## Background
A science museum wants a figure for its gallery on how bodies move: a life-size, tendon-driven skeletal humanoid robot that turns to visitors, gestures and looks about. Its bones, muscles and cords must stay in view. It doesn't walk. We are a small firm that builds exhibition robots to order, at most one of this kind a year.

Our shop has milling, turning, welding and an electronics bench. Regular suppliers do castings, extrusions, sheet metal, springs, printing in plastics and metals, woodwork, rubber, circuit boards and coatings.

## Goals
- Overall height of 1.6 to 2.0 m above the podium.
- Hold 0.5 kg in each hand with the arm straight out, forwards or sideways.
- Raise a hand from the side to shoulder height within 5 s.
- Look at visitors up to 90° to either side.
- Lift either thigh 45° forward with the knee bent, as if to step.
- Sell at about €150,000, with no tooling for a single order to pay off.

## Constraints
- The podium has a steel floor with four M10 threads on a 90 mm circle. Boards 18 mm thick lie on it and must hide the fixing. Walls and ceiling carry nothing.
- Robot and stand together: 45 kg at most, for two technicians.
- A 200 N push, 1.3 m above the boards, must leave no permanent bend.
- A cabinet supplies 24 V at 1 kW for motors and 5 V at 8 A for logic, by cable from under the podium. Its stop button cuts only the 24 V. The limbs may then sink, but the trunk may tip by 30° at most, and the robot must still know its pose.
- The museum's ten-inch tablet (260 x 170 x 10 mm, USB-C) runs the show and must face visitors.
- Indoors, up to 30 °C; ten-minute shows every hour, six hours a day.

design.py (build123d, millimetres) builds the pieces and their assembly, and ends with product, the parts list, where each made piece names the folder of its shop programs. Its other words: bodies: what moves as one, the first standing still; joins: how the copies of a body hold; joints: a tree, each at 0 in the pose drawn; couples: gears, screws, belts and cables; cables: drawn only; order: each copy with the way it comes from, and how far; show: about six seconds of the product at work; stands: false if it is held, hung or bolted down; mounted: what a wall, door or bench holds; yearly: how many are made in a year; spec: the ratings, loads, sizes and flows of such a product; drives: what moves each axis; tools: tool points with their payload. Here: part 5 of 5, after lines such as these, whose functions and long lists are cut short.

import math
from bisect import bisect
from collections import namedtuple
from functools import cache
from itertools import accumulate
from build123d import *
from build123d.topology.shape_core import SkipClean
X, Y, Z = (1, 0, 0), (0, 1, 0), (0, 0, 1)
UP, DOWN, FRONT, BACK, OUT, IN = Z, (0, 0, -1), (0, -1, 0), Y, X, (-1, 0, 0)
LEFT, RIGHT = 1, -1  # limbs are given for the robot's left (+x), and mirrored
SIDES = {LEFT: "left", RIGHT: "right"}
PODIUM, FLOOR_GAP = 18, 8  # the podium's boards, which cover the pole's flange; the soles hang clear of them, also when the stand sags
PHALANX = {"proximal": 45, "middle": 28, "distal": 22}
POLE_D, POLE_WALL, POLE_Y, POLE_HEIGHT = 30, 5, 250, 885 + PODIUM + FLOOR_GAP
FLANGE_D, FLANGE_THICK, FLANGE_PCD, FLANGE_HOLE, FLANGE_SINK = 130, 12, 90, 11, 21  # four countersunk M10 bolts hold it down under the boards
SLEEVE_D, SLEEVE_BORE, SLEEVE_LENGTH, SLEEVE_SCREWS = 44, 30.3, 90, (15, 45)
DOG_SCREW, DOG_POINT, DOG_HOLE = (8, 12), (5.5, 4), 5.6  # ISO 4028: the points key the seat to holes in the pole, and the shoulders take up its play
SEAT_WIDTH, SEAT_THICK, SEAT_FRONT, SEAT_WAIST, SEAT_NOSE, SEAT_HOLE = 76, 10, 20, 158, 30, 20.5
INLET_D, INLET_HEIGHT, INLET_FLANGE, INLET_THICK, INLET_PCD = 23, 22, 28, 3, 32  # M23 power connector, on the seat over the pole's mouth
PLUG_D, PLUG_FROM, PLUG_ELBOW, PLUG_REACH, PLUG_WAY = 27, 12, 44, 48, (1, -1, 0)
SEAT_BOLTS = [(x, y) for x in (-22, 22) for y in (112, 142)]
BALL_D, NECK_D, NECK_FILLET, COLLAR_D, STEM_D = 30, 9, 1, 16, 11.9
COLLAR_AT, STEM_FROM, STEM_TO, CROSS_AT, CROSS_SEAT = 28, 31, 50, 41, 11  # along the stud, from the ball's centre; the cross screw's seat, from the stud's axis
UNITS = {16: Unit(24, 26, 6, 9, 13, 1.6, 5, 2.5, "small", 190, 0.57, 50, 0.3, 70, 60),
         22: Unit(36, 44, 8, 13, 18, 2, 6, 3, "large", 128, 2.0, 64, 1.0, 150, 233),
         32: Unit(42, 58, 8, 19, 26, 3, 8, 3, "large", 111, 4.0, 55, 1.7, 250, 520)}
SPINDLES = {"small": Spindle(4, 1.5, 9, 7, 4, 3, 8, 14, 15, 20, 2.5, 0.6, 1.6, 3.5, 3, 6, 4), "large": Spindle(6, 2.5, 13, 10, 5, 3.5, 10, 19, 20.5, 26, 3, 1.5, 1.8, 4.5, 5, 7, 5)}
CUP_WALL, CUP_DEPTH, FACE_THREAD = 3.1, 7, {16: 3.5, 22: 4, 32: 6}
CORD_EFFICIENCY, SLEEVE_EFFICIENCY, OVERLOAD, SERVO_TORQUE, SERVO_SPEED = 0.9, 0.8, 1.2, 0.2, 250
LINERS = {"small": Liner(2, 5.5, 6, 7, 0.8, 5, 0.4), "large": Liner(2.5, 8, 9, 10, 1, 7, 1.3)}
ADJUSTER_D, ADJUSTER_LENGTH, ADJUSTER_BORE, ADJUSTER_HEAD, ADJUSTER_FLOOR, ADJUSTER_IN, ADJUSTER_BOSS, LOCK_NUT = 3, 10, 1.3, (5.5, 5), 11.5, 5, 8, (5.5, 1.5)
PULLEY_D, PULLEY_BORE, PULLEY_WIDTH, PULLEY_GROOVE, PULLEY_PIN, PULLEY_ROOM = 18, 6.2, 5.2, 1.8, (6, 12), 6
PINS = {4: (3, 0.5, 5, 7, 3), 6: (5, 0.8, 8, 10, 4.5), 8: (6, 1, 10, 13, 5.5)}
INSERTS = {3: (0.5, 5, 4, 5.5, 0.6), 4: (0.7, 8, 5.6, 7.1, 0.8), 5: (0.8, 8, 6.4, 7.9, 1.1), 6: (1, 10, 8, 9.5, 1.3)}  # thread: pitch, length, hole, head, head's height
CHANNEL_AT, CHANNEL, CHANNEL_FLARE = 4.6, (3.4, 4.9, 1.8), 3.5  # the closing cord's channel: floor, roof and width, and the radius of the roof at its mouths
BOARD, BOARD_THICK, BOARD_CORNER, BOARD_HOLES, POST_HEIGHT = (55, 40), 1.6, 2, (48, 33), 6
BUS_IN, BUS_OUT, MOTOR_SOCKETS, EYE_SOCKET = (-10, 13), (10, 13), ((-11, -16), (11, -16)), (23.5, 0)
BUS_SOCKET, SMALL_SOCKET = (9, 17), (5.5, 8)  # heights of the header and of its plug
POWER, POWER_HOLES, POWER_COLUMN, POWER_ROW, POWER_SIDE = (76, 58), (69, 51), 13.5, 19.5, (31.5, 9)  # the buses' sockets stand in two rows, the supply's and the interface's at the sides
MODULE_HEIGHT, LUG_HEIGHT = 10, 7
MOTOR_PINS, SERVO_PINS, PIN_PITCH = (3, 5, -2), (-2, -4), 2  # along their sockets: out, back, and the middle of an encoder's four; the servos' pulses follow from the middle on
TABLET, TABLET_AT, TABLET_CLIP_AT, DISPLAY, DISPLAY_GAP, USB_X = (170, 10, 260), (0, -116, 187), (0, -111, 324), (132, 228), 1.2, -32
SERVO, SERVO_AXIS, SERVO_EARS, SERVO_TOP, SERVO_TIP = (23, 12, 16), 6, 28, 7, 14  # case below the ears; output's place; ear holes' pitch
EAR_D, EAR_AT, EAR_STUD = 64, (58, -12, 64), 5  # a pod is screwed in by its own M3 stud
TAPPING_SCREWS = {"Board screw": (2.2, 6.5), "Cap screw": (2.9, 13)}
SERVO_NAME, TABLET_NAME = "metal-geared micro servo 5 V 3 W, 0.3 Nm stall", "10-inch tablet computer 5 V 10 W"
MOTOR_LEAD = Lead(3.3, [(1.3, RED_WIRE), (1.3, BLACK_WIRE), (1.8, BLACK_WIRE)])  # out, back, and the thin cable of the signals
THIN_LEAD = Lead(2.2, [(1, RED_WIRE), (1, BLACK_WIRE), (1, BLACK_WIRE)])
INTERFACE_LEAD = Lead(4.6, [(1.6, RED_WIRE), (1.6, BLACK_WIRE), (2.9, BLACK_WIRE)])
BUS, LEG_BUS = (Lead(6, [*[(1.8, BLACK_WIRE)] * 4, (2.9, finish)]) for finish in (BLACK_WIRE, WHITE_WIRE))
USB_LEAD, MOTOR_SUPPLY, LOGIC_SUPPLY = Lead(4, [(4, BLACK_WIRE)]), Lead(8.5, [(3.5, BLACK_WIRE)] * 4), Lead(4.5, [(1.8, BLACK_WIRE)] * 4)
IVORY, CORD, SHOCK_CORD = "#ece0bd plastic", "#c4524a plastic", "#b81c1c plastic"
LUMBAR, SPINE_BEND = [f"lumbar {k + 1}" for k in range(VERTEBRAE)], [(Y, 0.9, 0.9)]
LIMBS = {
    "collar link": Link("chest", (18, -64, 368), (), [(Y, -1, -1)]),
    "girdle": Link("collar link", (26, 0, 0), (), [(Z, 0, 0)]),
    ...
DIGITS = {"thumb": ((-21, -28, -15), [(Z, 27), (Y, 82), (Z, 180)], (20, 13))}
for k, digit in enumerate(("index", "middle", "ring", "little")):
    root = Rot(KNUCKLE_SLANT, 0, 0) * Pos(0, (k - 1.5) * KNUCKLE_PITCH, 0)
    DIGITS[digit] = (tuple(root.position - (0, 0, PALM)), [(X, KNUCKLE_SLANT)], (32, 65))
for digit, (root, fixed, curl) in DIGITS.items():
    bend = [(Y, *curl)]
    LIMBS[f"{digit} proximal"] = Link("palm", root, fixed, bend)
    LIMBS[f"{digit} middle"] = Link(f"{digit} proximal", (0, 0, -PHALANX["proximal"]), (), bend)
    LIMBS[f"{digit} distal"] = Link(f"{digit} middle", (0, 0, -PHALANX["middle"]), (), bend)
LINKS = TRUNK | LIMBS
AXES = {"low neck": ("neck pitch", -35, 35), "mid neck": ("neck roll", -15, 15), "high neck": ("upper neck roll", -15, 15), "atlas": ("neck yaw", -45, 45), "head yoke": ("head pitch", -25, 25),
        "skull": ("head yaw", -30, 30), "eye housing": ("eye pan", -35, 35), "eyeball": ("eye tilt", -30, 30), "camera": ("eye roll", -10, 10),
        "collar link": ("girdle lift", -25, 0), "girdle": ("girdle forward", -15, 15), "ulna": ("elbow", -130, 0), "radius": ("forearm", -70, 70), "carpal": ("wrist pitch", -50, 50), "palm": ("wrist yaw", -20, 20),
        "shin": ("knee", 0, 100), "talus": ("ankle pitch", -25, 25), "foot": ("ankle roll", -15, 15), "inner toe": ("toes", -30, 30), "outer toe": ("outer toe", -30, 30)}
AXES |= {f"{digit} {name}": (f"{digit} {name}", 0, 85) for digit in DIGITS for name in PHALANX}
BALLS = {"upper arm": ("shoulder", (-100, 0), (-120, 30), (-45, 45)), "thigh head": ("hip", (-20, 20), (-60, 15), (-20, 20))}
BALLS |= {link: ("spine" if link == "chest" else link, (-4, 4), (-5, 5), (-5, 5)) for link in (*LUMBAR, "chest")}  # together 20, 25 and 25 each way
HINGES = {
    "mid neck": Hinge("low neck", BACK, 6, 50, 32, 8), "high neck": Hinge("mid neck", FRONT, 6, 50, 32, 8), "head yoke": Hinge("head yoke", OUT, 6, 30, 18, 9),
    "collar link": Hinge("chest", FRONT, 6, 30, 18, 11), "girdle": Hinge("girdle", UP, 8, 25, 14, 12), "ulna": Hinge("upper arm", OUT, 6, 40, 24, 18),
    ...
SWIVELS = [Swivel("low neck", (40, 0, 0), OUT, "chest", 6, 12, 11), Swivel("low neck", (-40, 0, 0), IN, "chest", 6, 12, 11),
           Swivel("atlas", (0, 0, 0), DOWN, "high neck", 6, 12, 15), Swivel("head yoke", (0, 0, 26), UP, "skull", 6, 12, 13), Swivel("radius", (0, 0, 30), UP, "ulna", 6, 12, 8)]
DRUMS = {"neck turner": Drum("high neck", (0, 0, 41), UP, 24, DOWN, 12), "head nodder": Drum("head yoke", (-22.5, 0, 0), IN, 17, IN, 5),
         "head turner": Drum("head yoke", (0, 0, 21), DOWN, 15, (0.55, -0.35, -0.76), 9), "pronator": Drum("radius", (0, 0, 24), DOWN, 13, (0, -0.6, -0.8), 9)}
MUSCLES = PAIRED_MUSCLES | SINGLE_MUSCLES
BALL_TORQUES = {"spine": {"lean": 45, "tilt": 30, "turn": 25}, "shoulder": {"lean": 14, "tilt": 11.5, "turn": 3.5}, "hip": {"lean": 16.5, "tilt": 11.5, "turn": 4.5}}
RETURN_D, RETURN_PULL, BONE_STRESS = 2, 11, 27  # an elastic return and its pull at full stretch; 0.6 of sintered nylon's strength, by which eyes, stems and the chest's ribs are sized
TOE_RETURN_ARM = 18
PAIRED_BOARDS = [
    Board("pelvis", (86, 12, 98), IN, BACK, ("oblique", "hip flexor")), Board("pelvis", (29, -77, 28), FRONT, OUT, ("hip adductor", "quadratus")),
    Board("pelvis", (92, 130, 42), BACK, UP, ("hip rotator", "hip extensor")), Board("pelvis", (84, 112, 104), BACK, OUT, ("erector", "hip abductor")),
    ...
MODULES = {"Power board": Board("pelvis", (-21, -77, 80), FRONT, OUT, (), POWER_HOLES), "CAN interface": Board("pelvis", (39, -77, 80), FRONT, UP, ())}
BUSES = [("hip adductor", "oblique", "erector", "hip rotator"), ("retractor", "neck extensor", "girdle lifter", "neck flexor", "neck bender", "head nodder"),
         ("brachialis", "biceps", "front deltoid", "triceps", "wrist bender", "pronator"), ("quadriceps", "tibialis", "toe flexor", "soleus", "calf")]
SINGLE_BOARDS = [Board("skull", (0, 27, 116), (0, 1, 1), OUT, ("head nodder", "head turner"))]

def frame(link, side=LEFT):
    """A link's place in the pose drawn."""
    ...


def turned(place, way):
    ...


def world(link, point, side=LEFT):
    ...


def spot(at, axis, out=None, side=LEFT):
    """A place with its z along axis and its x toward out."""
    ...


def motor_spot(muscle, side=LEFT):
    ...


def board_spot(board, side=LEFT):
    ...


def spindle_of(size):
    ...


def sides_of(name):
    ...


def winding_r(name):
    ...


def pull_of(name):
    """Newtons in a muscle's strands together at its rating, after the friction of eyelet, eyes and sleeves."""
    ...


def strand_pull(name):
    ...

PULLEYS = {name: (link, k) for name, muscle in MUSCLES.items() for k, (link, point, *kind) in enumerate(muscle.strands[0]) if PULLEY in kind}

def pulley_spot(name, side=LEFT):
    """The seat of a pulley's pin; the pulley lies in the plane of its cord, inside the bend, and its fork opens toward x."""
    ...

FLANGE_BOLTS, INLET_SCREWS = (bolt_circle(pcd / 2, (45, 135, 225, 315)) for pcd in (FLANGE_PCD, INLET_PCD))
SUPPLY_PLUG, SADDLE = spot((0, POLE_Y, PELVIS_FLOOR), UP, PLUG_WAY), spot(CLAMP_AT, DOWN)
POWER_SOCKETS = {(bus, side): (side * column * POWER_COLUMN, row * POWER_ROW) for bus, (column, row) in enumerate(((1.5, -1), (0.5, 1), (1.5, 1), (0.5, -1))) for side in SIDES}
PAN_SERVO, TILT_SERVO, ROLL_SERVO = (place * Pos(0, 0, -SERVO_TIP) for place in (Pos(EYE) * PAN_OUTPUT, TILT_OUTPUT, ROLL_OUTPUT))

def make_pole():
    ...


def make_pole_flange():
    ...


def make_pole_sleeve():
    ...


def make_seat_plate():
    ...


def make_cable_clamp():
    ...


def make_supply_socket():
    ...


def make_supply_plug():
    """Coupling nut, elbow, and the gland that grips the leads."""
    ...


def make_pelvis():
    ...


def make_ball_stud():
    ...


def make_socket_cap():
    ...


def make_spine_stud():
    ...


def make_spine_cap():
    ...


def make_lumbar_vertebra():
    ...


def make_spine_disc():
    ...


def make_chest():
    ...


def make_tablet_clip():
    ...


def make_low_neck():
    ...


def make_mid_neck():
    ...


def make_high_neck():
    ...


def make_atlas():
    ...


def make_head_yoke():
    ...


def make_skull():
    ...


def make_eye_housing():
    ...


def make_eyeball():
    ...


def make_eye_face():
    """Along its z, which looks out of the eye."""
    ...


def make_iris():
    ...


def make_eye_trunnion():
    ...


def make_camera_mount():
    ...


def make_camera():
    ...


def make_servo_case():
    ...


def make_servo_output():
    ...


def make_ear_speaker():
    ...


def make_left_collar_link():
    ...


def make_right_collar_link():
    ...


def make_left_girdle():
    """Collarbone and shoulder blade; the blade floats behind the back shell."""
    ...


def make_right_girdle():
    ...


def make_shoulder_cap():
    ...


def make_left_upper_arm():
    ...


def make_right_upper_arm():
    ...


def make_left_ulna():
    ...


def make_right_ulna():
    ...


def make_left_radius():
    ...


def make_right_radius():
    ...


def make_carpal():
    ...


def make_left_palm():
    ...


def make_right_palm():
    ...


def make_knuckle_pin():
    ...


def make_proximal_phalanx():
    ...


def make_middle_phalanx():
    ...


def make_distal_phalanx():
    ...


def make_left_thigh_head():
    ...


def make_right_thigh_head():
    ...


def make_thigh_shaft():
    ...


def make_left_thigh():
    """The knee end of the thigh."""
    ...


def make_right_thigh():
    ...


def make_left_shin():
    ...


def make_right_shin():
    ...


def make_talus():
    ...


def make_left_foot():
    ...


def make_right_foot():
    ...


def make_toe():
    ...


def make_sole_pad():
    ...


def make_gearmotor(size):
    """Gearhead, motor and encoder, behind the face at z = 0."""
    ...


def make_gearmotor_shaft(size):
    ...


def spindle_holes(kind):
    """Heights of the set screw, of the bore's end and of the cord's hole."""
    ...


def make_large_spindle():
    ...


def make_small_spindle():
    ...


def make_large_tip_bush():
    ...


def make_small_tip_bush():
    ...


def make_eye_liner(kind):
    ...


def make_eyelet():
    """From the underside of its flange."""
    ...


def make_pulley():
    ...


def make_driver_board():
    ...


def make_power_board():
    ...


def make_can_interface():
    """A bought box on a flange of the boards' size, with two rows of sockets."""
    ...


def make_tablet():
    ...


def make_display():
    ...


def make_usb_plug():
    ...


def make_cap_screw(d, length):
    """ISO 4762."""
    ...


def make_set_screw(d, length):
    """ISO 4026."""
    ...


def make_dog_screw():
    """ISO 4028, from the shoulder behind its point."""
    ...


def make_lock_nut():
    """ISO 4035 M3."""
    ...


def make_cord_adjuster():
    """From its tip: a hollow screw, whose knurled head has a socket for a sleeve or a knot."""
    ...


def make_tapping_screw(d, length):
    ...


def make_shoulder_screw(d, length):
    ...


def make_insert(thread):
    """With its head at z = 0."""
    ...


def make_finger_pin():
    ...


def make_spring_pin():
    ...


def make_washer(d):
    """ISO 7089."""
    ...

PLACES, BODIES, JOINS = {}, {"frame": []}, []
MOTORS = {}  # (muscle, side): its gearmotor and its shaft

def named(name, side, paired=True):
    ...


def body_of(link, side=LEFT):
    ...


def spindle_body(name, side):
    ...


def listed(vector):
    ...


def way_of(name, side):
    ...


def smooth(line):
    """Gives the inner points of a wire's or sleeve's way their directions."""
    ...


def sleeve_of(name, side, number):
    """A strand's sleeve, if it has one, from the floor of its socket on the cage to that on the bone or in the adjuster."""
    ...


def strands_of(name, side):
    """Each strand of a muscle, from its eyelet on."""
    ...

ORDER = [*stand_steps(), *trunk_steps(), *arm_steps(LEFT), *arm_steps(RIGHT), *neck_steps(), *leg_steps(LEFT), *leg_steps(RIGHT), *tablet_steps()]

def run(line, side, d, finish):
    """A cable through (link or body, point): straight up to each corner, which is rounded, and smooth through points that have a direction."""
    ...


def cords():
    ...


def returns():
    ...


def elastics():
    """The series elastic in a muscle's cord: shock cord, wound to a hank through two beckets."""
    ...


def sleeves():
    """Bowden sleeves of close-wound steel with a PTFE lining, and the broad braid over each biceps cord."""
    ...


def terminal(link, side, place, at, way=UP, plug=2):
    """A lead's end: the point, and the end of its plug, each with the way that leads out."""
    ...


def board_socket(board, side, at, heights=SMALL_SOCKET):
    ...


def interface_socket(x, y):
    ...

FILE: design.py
def wires():
    """Name, side, the two ends, cores and pins of every lead."""
    boards, power, (side_x, side_y) = {board.serves[0]: board for board in PAIRED_BOARDS + SINGLE_BOARDS}, MODULES["Power board"], POWER_SIDE
    for board in boards.values():
        for (name, at), side in ((each, side) for each in zip(board.serves, MOTOR_SOCKETS) for side in sides_of(each[0])):
            muscle, unit = MUSCLES[name], UNITS[MUSCLES[name].size]
            pins = [board_socket(board, side, (at[0] + x, at[1])) for x in MOTOR_PINS]
            yield f"{name} lead", side, terminal(muscle.link, side, motor_spot(muscle, side), (0, 0, -unit.gear - unit.can - unit.encoder), DOWN), board_socket(board, side, (at[0] + PIN_PITCH, at[1])), MOTOR_LEAD, pins
    for (k, side), at in POWER_SOCKETS.items():
        source = board_socket(power, LEFT, at, BUS_SOCKET)
        for name in (name for name in BUSES[k] if side in sides_of(name)):
            yield f"{name} bus", side, source, board_socket(boards[name], side, BUS_IN, BUS_SOCKET), LEG_BUS if name == "quadriceps" else BUS
            source = board_socket(boards[name], side, BUS_OUT, BUS_SOCKET)
    base, flank = ((-SERVO_AXIS, 0, -SERVO[2]), DOWN), ((0, -SERVO[1] / 2, -SERVO[2] / 2), FRONT)  # the tilt servo's base lies against the roll servo
    for k, (name, link, place, leaves) in enumerate((("eye pan", "skull", PAN_SERVO, base), ("eye tilt", "eyeball", TILT_SERVO, flank), ("eye roll", "eyeball", ROLL_SERVO, base))):
        pins = [board_socket(boards["head nodder"], LEFT, (EYE_SOCKET[0], y)) for y in (*SERVO_PINS, k * PIN_PITCH)]
        yield f"{name} lead", LEFT, terminal(link, LEFT, place, *leaves), pins[-1], THIN_LEAD, pins
    yield "camera lead", LEFT, terminal("camera", LEFT, spot((0, 0, 0), FRONT, IN), (9, 0, 14.1), DOWN), interface_socket(10, -12), THIN_LEAD
    for side in SIDES:
        yield "ear lead", side, terminal("skull", LEFT, spot(EAR_AT, OUT, BACK, side), (EAR_D / 2, 0, 6), X), interface_socket(10, 5 + 7 * side), THIN_LEAD
    yield "tablet lead", LEFT, terminal("chest", LEFT, Pos(TABLET_AT), (USB_X, 0, TABLET[2] / 2 + 34)), interface_socket(-10, -10), USB_LEAD
    yield "interface lead", LEFT, interface_socket(-10, 10), board_socket(power, LEFT, (side_x, side_y), BUS_SOCKET), INTERFACE_LEAD
    lugs = [terminal("pelvis", LEFT, board_spot(power), (-side_x, y, BOARD_THICK + LUG_HEIGHT), IN, 14) for y in (0, side_y + 1.8, side_y - 1.8, 1.8 - side_y, -1.8 - side_y)]
    gland = [terminal("pelvis", LEFT, SUPPLY_PLUG, (PLUG_REACH, y, PLUG_ELBOW), X, 6) for y in (LOGIC_SUPPLY.d / 2, -MOTOR_SUPPLY.d / 2)]
    yield "motor supply", LEFT, gland[0], lugs[0], MOTOR_SUPPLY, lugs[1:]
    yield "logic supply", RIGHT, gland[1], board_socket(power, LEFT, (side_x, -side_y), BUS_SOCKET), LOGIC_SUPPLY


def cores(name, side, start, end, lead, pins=()):
    """A lead's cores, side by side along its way; where it has pins, each goes to its own."""
    inward = lambda ends: [(link, point, -way) for link, point, way in ends[::-1]]
    line, widths = [*start, *smooth([start[-1], *way_of(name, side), end[-1]]), *inward(end)], [d for d, _ in lead.cores]
    for k, (d, finish) in enumerate(lead.cores):
        before, strand = start[0][2], []
        across = turned(spot((0, 0, 0), before) * Rot(0, 0, 360 * (sum(widths[:k]) + d / 2) / sum(widths)), X) * (lead.d - d) / 2
        for link, point, way in line:
            across -= (before + way) * across.dot(way) / (1 + before.dot(way))  # turned along with the way
            before, strand = way, [*strand, (link, point + across, way)]
        yield run(strand[:-2] + inward(pins[k]) if pins else strand, side, d, finish)


# ---------------------------------------------------------------- Axes and drives

def below(link, root):
    return link is not None and (link == root or below(LINKS[link].parent, root))


def joint_name(link, side):
    return named((AXES | BALLS)[link][0], side, link in LIMBS)


def hinge_axis(link, side):
    axis = LINKS[link].pose[0][0]
    return turned(frame(link, side), axis) * (side if axis != X and link in LIMBS else 1)


def ball_axes(link, side):
    """Sideways (tilt), forward (lean) and about the limb (turn)."""
    along = turned(frame(link, side), Z) if link == "upper arm" else Vector(Z)
    tilt = along.cross(Vector(X)).normalized()
    return {"tilt": tilt, "lean": along.cross(tilt), "turn": along}


def centre_of(link, side):
    return world(link, LINKS[link].pivot, side)


def joint(link, side):
    posed = {axis: angles[side == RIGHT] for axis, *angles in LINKS[link].pose}
    entry = {"name": joint_name(link, side), "on": body_of(LINKS[link].parent, side), "moves": body_of(link, side), "at": listed(centre_of(link, side))}
    if link in AXES:
        return entry | {"type": "hinge", "axis": listed(hinge_axis(link, side)), "range": [end - sum(posed.values()) for end in AXES[link][1:]]}
    ranges = {part: sorted(sign * (end - posed.get(axis, 0)) for end in ends) for (part, axis, sign), ends in zip((("tilt", Y, side), ("lean", X, -1), ("turn", Z, side)), BALLS[link][1:])}
    return entry | {"type": "ball", "axis": listed(ball_axes(link, side)["turn"]), "range": ranges}


def lever(name, side, link, axis, strand=0):
    """The arm on which a muscle's cord turns a link about an axis."""
    if name in DRUMS:
        return DRUMS[name].r
    sleeve = sleeve_of(name, side, strand)
    line, centre = list(strands_of(name, side))[strand][len(sleeve):], centre_of(link, side)
    return sum((a - centre).cross((b - a).normalized()).dot(axis) * (below(near, link) - below(far, link)) for (near, a, *_), (far, b, *_) in zip(line, line[1:]))


def followers(link):
    """The links that one cord bends together with this one."""
    return [f"{link.split()[0]} {name}" for name in list(PHALANX)[1:]] if link.endswith("proximal") else {"mid neck": ["high neck"], "chest": LUMBAR}.get(link, [])


def hinge_lever(name, side, link, strand=0):
    return sum(lever(name, side, each, hinge_axis(each, side), strand) for each in (link, *followers(link)))


def drive(axis, arms, rated):
    """The whole team works an axis, and its longest lever sets the speed."""
    speed = min(6 * UNITS[MUSCLES[name].size].rpm * winding_r(name) / abs(arm) for (name, side), arm in arms.items())
    prime = max((each for each in arms if all(MOTORS[each] != other["by"] for other in DRIVES)), key=lambda each: abs(arms[each]) * pull_of(each[0]))
    return {"joint": axis, "by": MOTORS[prime], "rated": round(rated, 1 if rated > 1 else 2), "peak": round(OVERLOAD * rated, 2), "speed": round(speed)}


def hinge_torque(link, arms):
    """Cords only pull: a hinge is rated for the weaker of its two ways. A digit or toe has its share of one motor, less what its elastic return takes."""
    ways = [sum(strand_pull(name) * arm * sense for (name, side), arm in arms.items() if arm * sense > 0) for sense in (1, -1)]
    against = len(PHALANX) * CHANNEL_AT if link.endswith("proximal") else TOE_RETURN_ARM if link.endswith("toe") else 0
    return (min(way for way in ways if way) - RETURN_PULL * against) / 1000


def cord_couple(follows, leads, ratio):
    return {"follows": follows, "drive": leads, "ratio": round(ratio, 3), "cable": True}


JOINTS, COUPLES, DRIVES = [], [], []
for link, side in ((link, side) for link in LINKS if link in AXES | BALLS for side in (SIDES if link in LIMBS else (LEFT,))):
    axis, works = joint_name(link, side), (AXES | BALLS)[link][0]
    team = [(name, s) for name, muscle in MUSCLES.items() if muscle.works == works for s in ((side,) if link in LIMBS else sides_of(name))]
    JOINTS.append(joint(link, side))
    for each, part in ((each, part) for each in followers(link) for part in ((".tilt", ".lean", ".turn") if link in BALLS else ("",))):
        COUPLES.append(cord_couple(joint_name(each, side) + part, axis + part, 1))  # the cords and the elastics or discs share a bend among these joints, only roughly evenly
    if team and link in BALLS:
        levels = (link, *followers(link))
        arms = {part: {each: sum(lever(*each, level, way) for level in levels) for each in team} for part, way in ball_axes(link, side).items()}
        COUPLES += [cord_couple(spindle_body(*each), f"{axis}.turn", arm / winding_r(each[0])) for each, arm in arms["turn"].items()]
        for part, rated in BALL_TORQUES[works].items():
            DRIVES.append(drive(f"{axis}.{part}", arms[part], rated * len(levels)) | ({} if part == "turn" else {"with": f"{axis}.turn"}))
    elif team:
        arms = {each: hinge_lever(*each, link) for each in team}
        last = "girdle" if link == "collar link" else link
        COUPLES += [cord_couple(spindle_body(*each), joint_name(last, side), hinge_lever(*each, last) / winding_r(each[0])) for each in team]
        DRIVES.append(drive(axis, arms, hinge_torque(link, arms)) | ({} if last == link else {"with": joint_name(last, side)}))
    elif (works, LEFT) in MOTORS:
        DRIVES.append({"joint": axis, "by": MOTORS[works, LEFT], "rated": SERVO_TORQUE, "peak": round(OVERLOAD * SERVO_TORQUE, 1), "speed": SERVO_SPEED})
for name, side in ((name, side) for name in MUSCLES for side in sides_of(name)):
    muscle = MUSCLES[name]
    place = frame(muscle.link, side) * motor_spot(muscle, side)
    JOINTS.append({"name": spindle_body(name, side), "type": "hinge", "on": body_of(muscle.link, side), "moves": spindle_body(name, side), "at": listed(place.position), "axis": listed(turned(place, Z))})
    lead, *others = {"finger flexor": [f"{digit} proximal" for digit in list(DIGITS)[1:]], "toe flexor": ["inner toe", "outer toe"]}.get(name, [None])
    COUPLES += [cord_couple(joint_name(link, side), spindle_body(name, side), winding_r(name) / hinge_lever(name, side, lead)) for link in others]
    if name in PULLEYS:
        place, wheel = frame(PULLEYS[name][0]) * pulley_spot(name, side), named(f"{name} pulley", side)
        JOINTS.append({"name": wheel, "type": "hinge", "on": body_of(PULLEYS[name][0]), "moves": wheel, "at": listed(place.position), "axis": listed(turned(place, Z))})


# ---------------------------------------------------------------- The product

def made(name, material="PA12", finish=IVORY, **more):
    return {"folder": name.lower().replace(" ", "_"), "material": material, "finish": finish, **more}


def bought(name, material, finish, grams, **more):
    return {"bought": name, "material": material, "finish": finish, "grams": grams, **more}


def thread(male, d, pitch, start, end):
    return {"male": male, "d": d, "pitch": pitch, "from": listed(start), "to": listed(end)}


COARSE = {1.6: 0.35, 2: 0.4, 2.5: 0.45, 3: 0.5}
PIECES = {
    **{name: made(name, "mild steel S235", "nickel-plated steel") for name in ("Pole", "Pole flange")},
    "Pole sleeve": made("Pole sleeve", "mild steel S235", "black paint", threads=[thread(False, 8, 1.25, (0, SLEEVE_D / 2, z), (0, SLEEVE_BORE / 2, z)) for z in SLEEVE_SCREWS]),
    "Seat plate": made("Seat plate", "mild steel S235", "black paint", threads=[thread(False, 8, 1.25, (x, y, SEAT_THICK), (x, y, 0)) for x, y in SEAT_BOLTS]
                       + [thread(False, 3, 0.5, (x, POLE_Y + y, SEAT_THICK), (x, POLE_Y + y, 0)) for x, y in INLET_SCREWS]),
    "Ball stud": made("Ball stud", "stainless steel 303", "chrome", threads=[thread(False, 4, 0.7, (0, STEM_D / 2, CROSS_AT), (0, -STEM_D / 2, CROSS_AT))]),
    "Spine stud": made("Spine stud", "stainless steel 303", "chrome"), "Thigh shaft": made("Thigh shaft", "aluminium 6061-T6", "aluminium"),
    "Spine disc": made("Spine disc", "rubber", "black rubber"), "Sole pad": made("Sole pad", "rubber", "black rubber"),
    "Knuckle pin": made("Knuckle pin", "stainless steel 304", "stainless steel"), "Pulley": made("Pulley", "brass C360", "brass"), "Driver board": made("Driver board", "FR4", "#16351f plastic"),
    "Power board": made("Power board", "FR4", "black plastic"),
    **{name: made(name, finish="#f4f2ec plastic") for name in ("Eye housing", "Eyeball", "Eye face", "Eye trunnion")},
    "Cable clamp": made("Cable clamp", finish="black plastic"), "Iris": made("Iris", finish="#9aa848 paint"), "Camera mount": made("Camera mount", finish="black plastic"),
    "Camera": bought("USB camera 5 V 1 W with wide-angle lens, 25 x 19", "ABS", "black plastic", 14),
    "Ear speaker": bought("speaker and microphone pod 5 V 2 W, 64 x 24", "ABS", "black plastic", 55, threads=[thread(True, 3, 0.5, (0, 0, 0), (0, 0, -EAR_STUD))]),
    "Servo": bought(SERVO_NAME, "ABS", "black plastic", 13), "Servo output": bought(SERVO_NAME, "brass C360", "brass", 1, threads=[thread(False, 2, 0.4, (0, 0, SERVO_TIP), (0, 0, SERVO_TIP - 5))]),

    "Tablet": bought(TABLET_NAME, "ABS", "black plastic", 520), "Display": bought(TABLET_NAME, "glass", "#2a4f8f plastic", 80), "USB plug": bought("USB-C plug, moulded on its lead", "PVC", "black plastic", 6),
    "CAN interface": bought("USB hub with two-channel CAN interface, 5 V 1 W", "ABS", "#3a3f55 plastic", 35),
    "Eyelet": bought("flanged ceramic cord eyelet 2 x 4 x 8.5, bell-mouthed", "glass", "white plastic", 0.3), "Finger pin": bought("clevis pin ISO 2341 A 3 x 14", "mild steel S235", "blackened steel", 0.9),
    "Spring pin": bought("slotted spring pin ISO 8752 4 x 30, heavy duty, 11.24 kN", "spring steel", "oiled spring steel", 1.77), "Shoulder bolt": {"bought": "ISO4762 M4x16"}, "Washer M4": {"bought": "ISO7089 M4"},
    "Seat bolt": {"bought": "ISO4762 M8x25"}, "Washer": {"bought": "ISO7089 M8"}, "Cross screw": {"bought": "ISO4762 M4x16"}, "Spline screw": {"bought": "ISO4762 M2x8"},
    "Dog screw M8": bought("set screw with dog point ISO 4028 M8 x 12", "alloy steel 42CrMo4", "blackened steel", 3, threads=[thread(True, 8, 1.25, (0, 0, DOG_SCREW[1] - DOG_POINT[1]), (0, 0, 0))]),
    "Supply socket": bought("M23 flanged power socket, 4 contacts of 30 A and 4 of 7 A", "zinc", "nickel-plated steel", 45, threads=[thread(True, INLET_D, 1, (0, 0, PLUG_FROM), (0, 0, INLET_HEIGHT))]),
    "Supply plug": bought("M23 angled power plug with cable gland, 4 contacts of 30 A and 4 of 7 A", "zinc", "black paint", 130, threads=[thread(False, INLET_D, 1, (0, 0, PLUG_FROM), (0, 0, INLET_HEIGHT))]),
    "Cord adjuster": bought("Bowden cable adjusting screw M3 x 10, hollow, knurled", "brass C360", "brass", 1, threads=[thread(True, ADJUSTER_D, 0.5, (0, 0, ADJUSTER_LENGTH), (0, 0, 0))]),
    **{f"{kind.title()} eye liner": bought(f"flanged ceramic cord guide {liner.bore} x {liner.d} x {liner.length}, polished, flared at both ends", "glass", "white plastic", liner.grams) for kind, liner in LINERS.items()},
    "Lock nut M3": {"bought": "ISO4035 M3"}, "Clamp screw": {"bought": "ISO4762 M4x16"}, **{name: {"bought": f"TAPPING {d}x{length}"} for name, (d, length) in TAPPING_SCREWS.items()},
    **{f"Insert M{d}": bought(f"headed heat-set insert M{d} x {length}, knurled, for a {hole} hole", "brass C360", "brass", round(0.008 * length * (hole ** 2 - d ** 2), 1), threads=[thread(False, d, pitch, (0, 0, 0), (0, 0, -length))])
       for d, (pitch, length, hole, *_) in INSERTS.items()},
}
for kind, s in SPINDLES.items():
    height = spindle_holes(kind)[0]
    PIECES[f"{kind.title()} spindle"] = made(f"{kind} spindle", "stainless steel 303", "stainless steel", threads=[thread(False, s.grub, COARSE[s.grub], (s.flange / 2, 0, height), (s.shaft / 2, 0, height))])
    PIECES[f"Set screw M{s.grub}"] = {"bought": f"ISO4026 M{s.grub}x{s.grub}"}
    PIECES[f"{kind.title()} tip bush"] = made(f"{kind} tip bush", "phosphor bronze", "bronze")
for motor, size, finish in [*(("Gearmotor", size, "steel") for size in UNITS), ("Arm gearmotor", 22, "blackened steel")]:
    unit = UNITS[size]
    name = f"DC gear motor {size} mm, 24 V {unit.amps} A, {unit.gearing}:1 planetary, {unit.torque} Nm at {unit.rpm} rpm, ball-bearing output for {unit.radial} N radial, with encoder" + (", black" if motor != "Gearmotor" else "")
    holes = [thread(False, unit.screw, COARSE[unit.screw], (0, y, 0), (0, y, -FACE_THREAD[size])) for y in (-unit.pcd / 2, unit.pcd / 2)]
    shaft_grams = round(0.1 * spindle_of(size).shaft ** 2, 1)
    PIECES |= {f"{motor} {size}": bought(name, "mild steel S235", finish, unit.grams - shaft_grams, threads=holes), f"{motor} {size} shaft": bought(name, "steel C45", "steel", shaft_grams),
               f"Face screw M{unit.screw}": {"bought": f"ISO4762 M{unit.screw}x{unit.screw_length}"}}
PIVOTS = sorted({(pin.d, pin.length) for pin in (*HINGES.values(), *SWIVELS)} | {PULLEY_PIN, (4, 10)})
for d, length in PIVOTS:
    screw, pitch, insert, *_ = PINS[d]
    PIECES[f"Pivot {d}x{length}"] = bought(f"shoulder screw {d} x {length}, M{screw}", "alloy steel 42CrMo4", "steel", round(0.0062 * d * d * (length + 14), 1), threads=[thread(True, screw, pitch, (0, 0, 0), (0, 0, 0.5 - insert))])
PIECES |= {name: made(name) for name in PLACES if name not in PIECES}  # the bones: sintered


def copies(piece, shape):
    return [place * shape for place in PLACES[piece]]


if __name__ == "__main__":
    assembly = Compound(children=[
        *copies("Seat plate", make_seat_plate()),  # Seat plate
        *copies("Pole sleeve", make_pole_sleeve()),  # Pole sleeve
        *copies("Pelvis", make_pelvis()),  # Pelvis
        *copies("Insert M5", make_insert(5)),  # Insert M5
        *copies("Pulley", make_pulley()),  # Pulley
        *copies("Pivot 6x12", make_shoulder_screw(6, 12)),  # Pivot 6x12
        *copies("Gearmotor 32", make_gearmotor(32)),  # Gearmotor 32
        *copies("Gearmotor 32 shaft", make_gearmotor_shaft(32)),  # Gearmotor 32 shaft
        *copies("Large spindle", make_large_spindle()),  # Large spindle
        *copies("Set screw M3", make_set_screw(3, 3)),  # Set screw M3
        *copies("Large tip bush", make_large_tip_bush()),  # Large tip bush
        *copies("Eyelet", make_eyelet()),  # Eyelet
        *copies("Face screw M3", make_cap_screw(3, 8)),  # Face screw M3
        *copies("Gearmotor 22", make_gearmotor(22)),  # Gearmotor 22
        *copies("Gearmotor 22 shaft", make_gearmotor_shaft(22)),  # Gearmotor 22 shaft
        *copies("Face screw M2", make_cap_screw(2, 6)),  # Face screw M2
        *copies("Driver board", make_driver_board()),  # Driver board
        *copies("Board screw", make_tapping_screw(*TAPPING_SCREWS["Board screw"])),  # Board screw
        *copies("Power board", make_power_board()),  # Power board
        *copies("CAN interface", make_can_interface()),  # CAN interface
        *copies("Pole", make_pole()),  # Pole
        *copies("Pole flange", make_pole_flange()),  # Pole flange
        *copies("Dog screw M8", make_dog_screw()),  # Dog screw M8
        *copies("Supply socket", make_supply_socket()),  # Supply socket
        *copies("Supply plug", make_supply_plug()),  # Supply plug
        *copies("Cable clamp", make_cable_clamp()),  # Cable clamp
        *copies("Clamp screw", make_cap_screw(4, 16)),  # Clamp screw
        *copies("Large eye liner", make_eye_liner("large")),  # Large eye liner
        *copies("Small eye liner", make_eye_liner("small")),  # Small eye liner
        *copies("Cord adjuster", make_cord_adjuster()),  # Cord adjuster
        *copies("Lock nut M3", make_lock_nut()),  # Lock nut M3
        *copies("Washer", make_washer(8)),  # Washer
        *copies("Seat bolt", make_cap_screw(8, 25)),  # Seat bolt
        *copies("Spine stud", make_spine_stud()),  # Spine stud
        *copies("Spine cap", make_spine_cap()),  # Spine cap
        *copies("Spring pin", make_spring_pin()),  # Spring pin
        *copies("Ball stud", make_ball_stud()),  # Ball stud
        *copies("Socket cap", make_socket_cap()),  # Socket cap
        *copies("Cap screw", make_tapping_screw(*TAPPING_SCREWS["Cap screw"])),  # Cap screw
        *copies("Lumbar vertebra", make_lumbar_vertebra()),  # Lumbar vertebra
        *copies("Spine disc", make_spine_disc()),  # Spine disc
        *copies("Chest", make_chest()),  # Chest
        *copies("Cross screw", make_cap_screw(4, 16)),  # Cross screw
        *copies("Left ulna", make_left_ulna()),  # Left ulna
        *copies("Gearmotor 16", make_gearmotor(16)),  # Gearmotor 16
        *copies("Gearmotor 16 shaft", make_gearmotor_shaft(16)),  # Gearmotor 16 shaft
        *copies("Small spindle", make_small_spindle()),  # Small spindle
        *copies("Set screw M2.5", make_set_screw(2.5, 2.5)),  # Set screw M2.5
        *copies("Small tip bush", make_small_tip_bush()),  # Small tip bush
        *copies("Face screw M1.6", make_cap_screw(1.6, 5)),  # Face screw M1.6
        *copies("Left radius", make_left_radius()),  # Left radius
        *copies("Insert M3", make_insert(3)),  # Insert M3
        *copies("Carpal", make_carpal()),  # Carpal
        *copies("Pivot 4x30", make_shoulder_screw(4, 30)),  # Pivot 4x30
        *copies("Left palm", make_left_palm()),  # Left palm
        *copies("Proximal phalanx", make_proximal_phalanx()),  # Proximal phalanx
        *copies("Middle phalanx", make_middle_phalanx()),  # Middle phalanx
        *copies("Finger pin", make_finger_pin()),  # Finger pin
        *copies("Distal phalanx", make_distal_phalanx()),  # Distal phalanx
        *copies("Knuckle pin", make_knuckle_pin()),  # Knuckle pin
        *copies("Pivot 4x16", make_shoulder_screw(4, 16)),  # Pivot 4x16
        *copies("Left upper arm", make_left_upper_arm()),  # Left upper arm
        *copies("Arm gearmotor 22", make_gearmotor(22)),  # Arm gearmotor 22
        *copies("Arm gearmotor 22 shaft", make_gearmotor_shaft(22)),  # Arm gearmotor 22 shaft
        *copies("Pivot 6x40", make_shoulder_screw(6, 40)),  # Pivot 6x40
        *copies("Left girdle", make_left_girdle()),  # Left girdle
        *copies("Insert M6", make_insert(6)),  # Insert M6
        *copies("Shoulder cap", make_shoulder_cap()),  # Shoulder cap
        *copies("Insert M4", make_insert(4)),  # Insert M4
        *copies("Washer M4", make_washer(4)),  # Washer M4
        *copies("Shoulder bolt", make_cap_screw(4, 16)),  # Shoulder bolt
        *copies("Left collar link", make_left_collar_link()),  # Left collar link
        *copies("Pivot 6x30", make_shoulder_screw(6, 30)),  # Pivot 6x30
        *copies("Pivot 8x25", make_shoulder_screw(8, 25)),  # Pivot 8x25
        *copies("Right ulna", make_right_ulna()),  # Right ulna
        *copies("Right radius", make_right_radius()),  # Right radius
        *copies("Right palm", make_right_palm()),  # Right palm
        *copies("Right upper arm", make_right_upper_arm()),  # Right upper arm
        *copies("Right girdle", make_right_girdle()),  # Right girdle
        *copies("Right collar link", make_right_collar_link()),  # Right collar link
        *copies("Head yoke", make_head_yoke()),  # Head yoke
        *copies("Eyeball", make_eyeball()),  # Eyeball
        *copies("Servo", make_servo_case()),  # Servo
        *copies("Servo output", make_servo_output()),  # Servo output
        *copies("Camera mount", make_camera_mount()),  # Camera mount
        *copies("Eye face", make_eye_face()),  # Eye face
        *copies("Eye housing", make_eye_housing()),  # Eye housing
        *copies("Spline screw", make_cap_screw(2, 8)),  # Spline screw
        *copies("Camera", make_camera()),  # Camera
        *copies("Iris", make_iris()),  # Iris
        *copies("Skull", make_skull()),  # Skull
        *copies("Ear speaker", make_ear_speaker()),  # Ear speaker
        *copies("Eye trunnion", make_eye_trunnion()),  # Eye trunnion
        *copies("Pivot 4x10", make_shoulder_screw(4, 10)),  # Pivot 4x10
        *copies("High neck", make_high_neck()),  # High neck
        *copies("Atlas", make_atlas()),  # Atlas
        *copies("Low neck", make_low_neck()),  # Low neck
        *copies("Mid neck", make_mid_neck()),  # Mid neck
        *copies("Pivot 6x50", make_shoulder_screw(6, 50)),  # Pivot 6x50
        *copies("Left foot", make_left_foot()),  # Left foot
        *copies("Sole pad", make_sole_pad()),  # Sole pad
        *copies("Toe", make_toe()),  # Toe
        *copies("Left shin", make_left_shin()),  # Left shin
        *copies("Talus", make_talus()),  # Talus
        *copies("Pivot 8x40", make_shoulder_screw(8, 40)),  # Pivot 8x40
        *copies("Left thigh", make_left_thigh()),  # Left thigh
        *copies("Left thigh head", make_left_thigh_head()),  # Left thigh head
        *copies("Thigh shaft", make_thigh_shaft()),  # Thigh shaft
        *copies("Pivot 8x60", make_shoulder_screw(8, 60)),  # Pivot 8x60
        *copies("Right foot", make_right_foot()),  # Right foot
        *copies("Right shin", make_right_shin()),  # Right shin
        *copies("Right thigh", make_right_thigh()),  # Right thigh
        *copies("Right thigh head", make_right_thigh_head()),  # Right thigh head
        *copies("Tablet", make_tablet()),  # Tablet
        *copies("Display", make_display()),  # Display
        *copies("Tablet clip", make_tablet_clip()),  # Tablet clip
        *copies("USB plug", make_usb_plug()),  # USB plug
    ])


def both(joint, left, right):
    return {named(joint, LEFT): left, named(joint, RIGHT): right}


def grip(side, curl):
    return {named("index proximal", side): curl - DIGITS["index"][2][side == RIGHT], named("thumb proximal", side): curl / 2 - DIGITS["thumb"][2][side == RIGHT]}


GREET = {"spine.turn": -2.4, "spine.tilt": -1, "neck yaw": -20, "neck roll": -6, "head yaw": -14, "head pitch": 8, "eye pan": -12, "eye tilt": -14, "eye roll": 6, "right girdle lift": -10,
         "right shoulder.lean": 12, "right elbow": -14, "right forearm": 80, "right wrist yaw": -25, **grip(RIGHT, 5)}
WAVE = {"right shoulder.turn": -25, "right shoulder.tilt": 12, "right wrist pitch": -20, "right wrist yaw": 0, "right girdle forward": -8, "neck pitch": 10, "head pitch": -10,
        "left hip.lean": 32, "left hip.tilt": -6, "left knee": 45, "left ankle pitch": -18, "left ankle roll": 0, "left toes": -20}
OFFER = {"spine.turn": 2.4, "spine.tilt": -0.4, "spine.lean": -1.6, "neck yaw": 20, "neck roll": 6, "head yaw": 14, "eye pan": 30, "eye roll": -6, **both("girdle lift", -8, 0), **both("girdle forward", -8, 0),
         **both("shoulder.lean", 15, 0), **both("shoulder.tilt", 8, 0), **both("shoulder.turn", 20, 0), **both("elbow", 35, 0), **both("forearm", -70, 0), **both("wrist pitch", 45, 0), **both("wrist yaw", 12, 0),
         **grip(LEFT, 60), **grip(RIGHT, 40), **both("hip.lean", 0, 32), **both("hip.tilt", 0, 6), **both("hip.turn", 0, 8), **both("knee", 0, 45), **both("ankle pitch", 0, -18), **both("ankle roll", 0, 0), **both("toes", 0, -20)}
REST = dict.fromkeys(GREET | WAVE | OFFER, 0)

product = {
    "name": "Tendon-driven skeletal humanoid",
    "yearly": 1,
    "pieces": PIECES,
    "bodies": BODIES,
    "joins": JOINS,  # of the presses, the inserts are melted in with their knurls, the splines cut their own teeth, and the USB plug is held by its socket's springs
    "joints": JOINTS,
    "couples": COUPLES,
    "drives": DRIVES,
    "tools": [{"on": f"{SIDES[side].title()} palm-1", "at": listed(world("palm", (-20, 0, -55), side)), "payload_kg": 0.5} for side in SIDES],
    # Supply: a cabinet of its own gives two rails, 24 V 42 A for the motors and 5 V 8 A for logic, servos, tablet and camera. It is left out, with its cable, which comes up the pole to the M23 socket on the seat.
    # From the plug there two leads hang to the saddle under the pelvis, and go on to the power board: 4 x 4 mm2, two to each M4 terminal, and 4 x 0.75 mm2, one to each contact of the Micro-Fit 3.0 plug.
    # The motors' peaks add up to 85 A, but cords only pull, so half of each team is idle; and a bridge that holds a load draws only its duty's share of its motor's current.
    # The stop button and its safety relay are at that cabinet, and cut the 24 V. There are no brakes: the limbs sink against their gearheads, and the trunk settles on its discs and the rope behind them.
    # A standby battery there keeps the 5 V up, so the boards go on counting. If the counts are lost, the robot is set in its rest pose by hand and each cord is wound taut at a low current.
    # Buses: eight run from the power board from driver to driver: pelvis, chest and head, arm, and leg, on each side. Each has 4 x 0.75 mm2 for the 24 V, fused at 15 A against peaks of 12.8 A at most,
    # and a 4 x 0.25 mm2 cable for CAN and the 5 V, which is fused at 2 A. The interface and the tablet have their own 4 A fuse.
    # Each side is one CAN channel; the last boards of its arm and leg have 120 ohm plugs in their free sockets, which aren't drawn
    # Muscles: each board has two H-bridges, which chop at 2.1 A, against motor peaks of 2.0 A (32 mm), 1.2 A (22 mm) and 0.4 A (16 mm). A muscle's lead has two cores of 0.25 mm2 for the motor, and a four-core cable for the encoder.
    # Head: the top board gives the eye's three servos 5 V and their pulses, in cores of 0.14 mm2; on the other boards that socket stays free. Camera, ear pods and the CAN interface reach the tablet, which is the controller, by USB.
    "cables": [*cords(), *returns(), *elastics(), *sleeves(), *(core for each in wires() for core in cores(*each))],
    "order": ORDER,
    "show": [{"move": move, "seconds": seconds} for move, seconds in ((GREET, 1.5), (WAVE, 1.3), (OFFER, 1.9), (REST, 1.5))],
    "spec": {"size": [None, None, 1750 + PODIUM], "grams": 32000 + 6000, "volts": 24, "watts": 1000, "mates": [["Pole flange-1", f"PCD {FLANGE_PCD}"]]},
    "stands": False,
    "mounted": ["Pole flange-1"],  # bolted to the floor
}
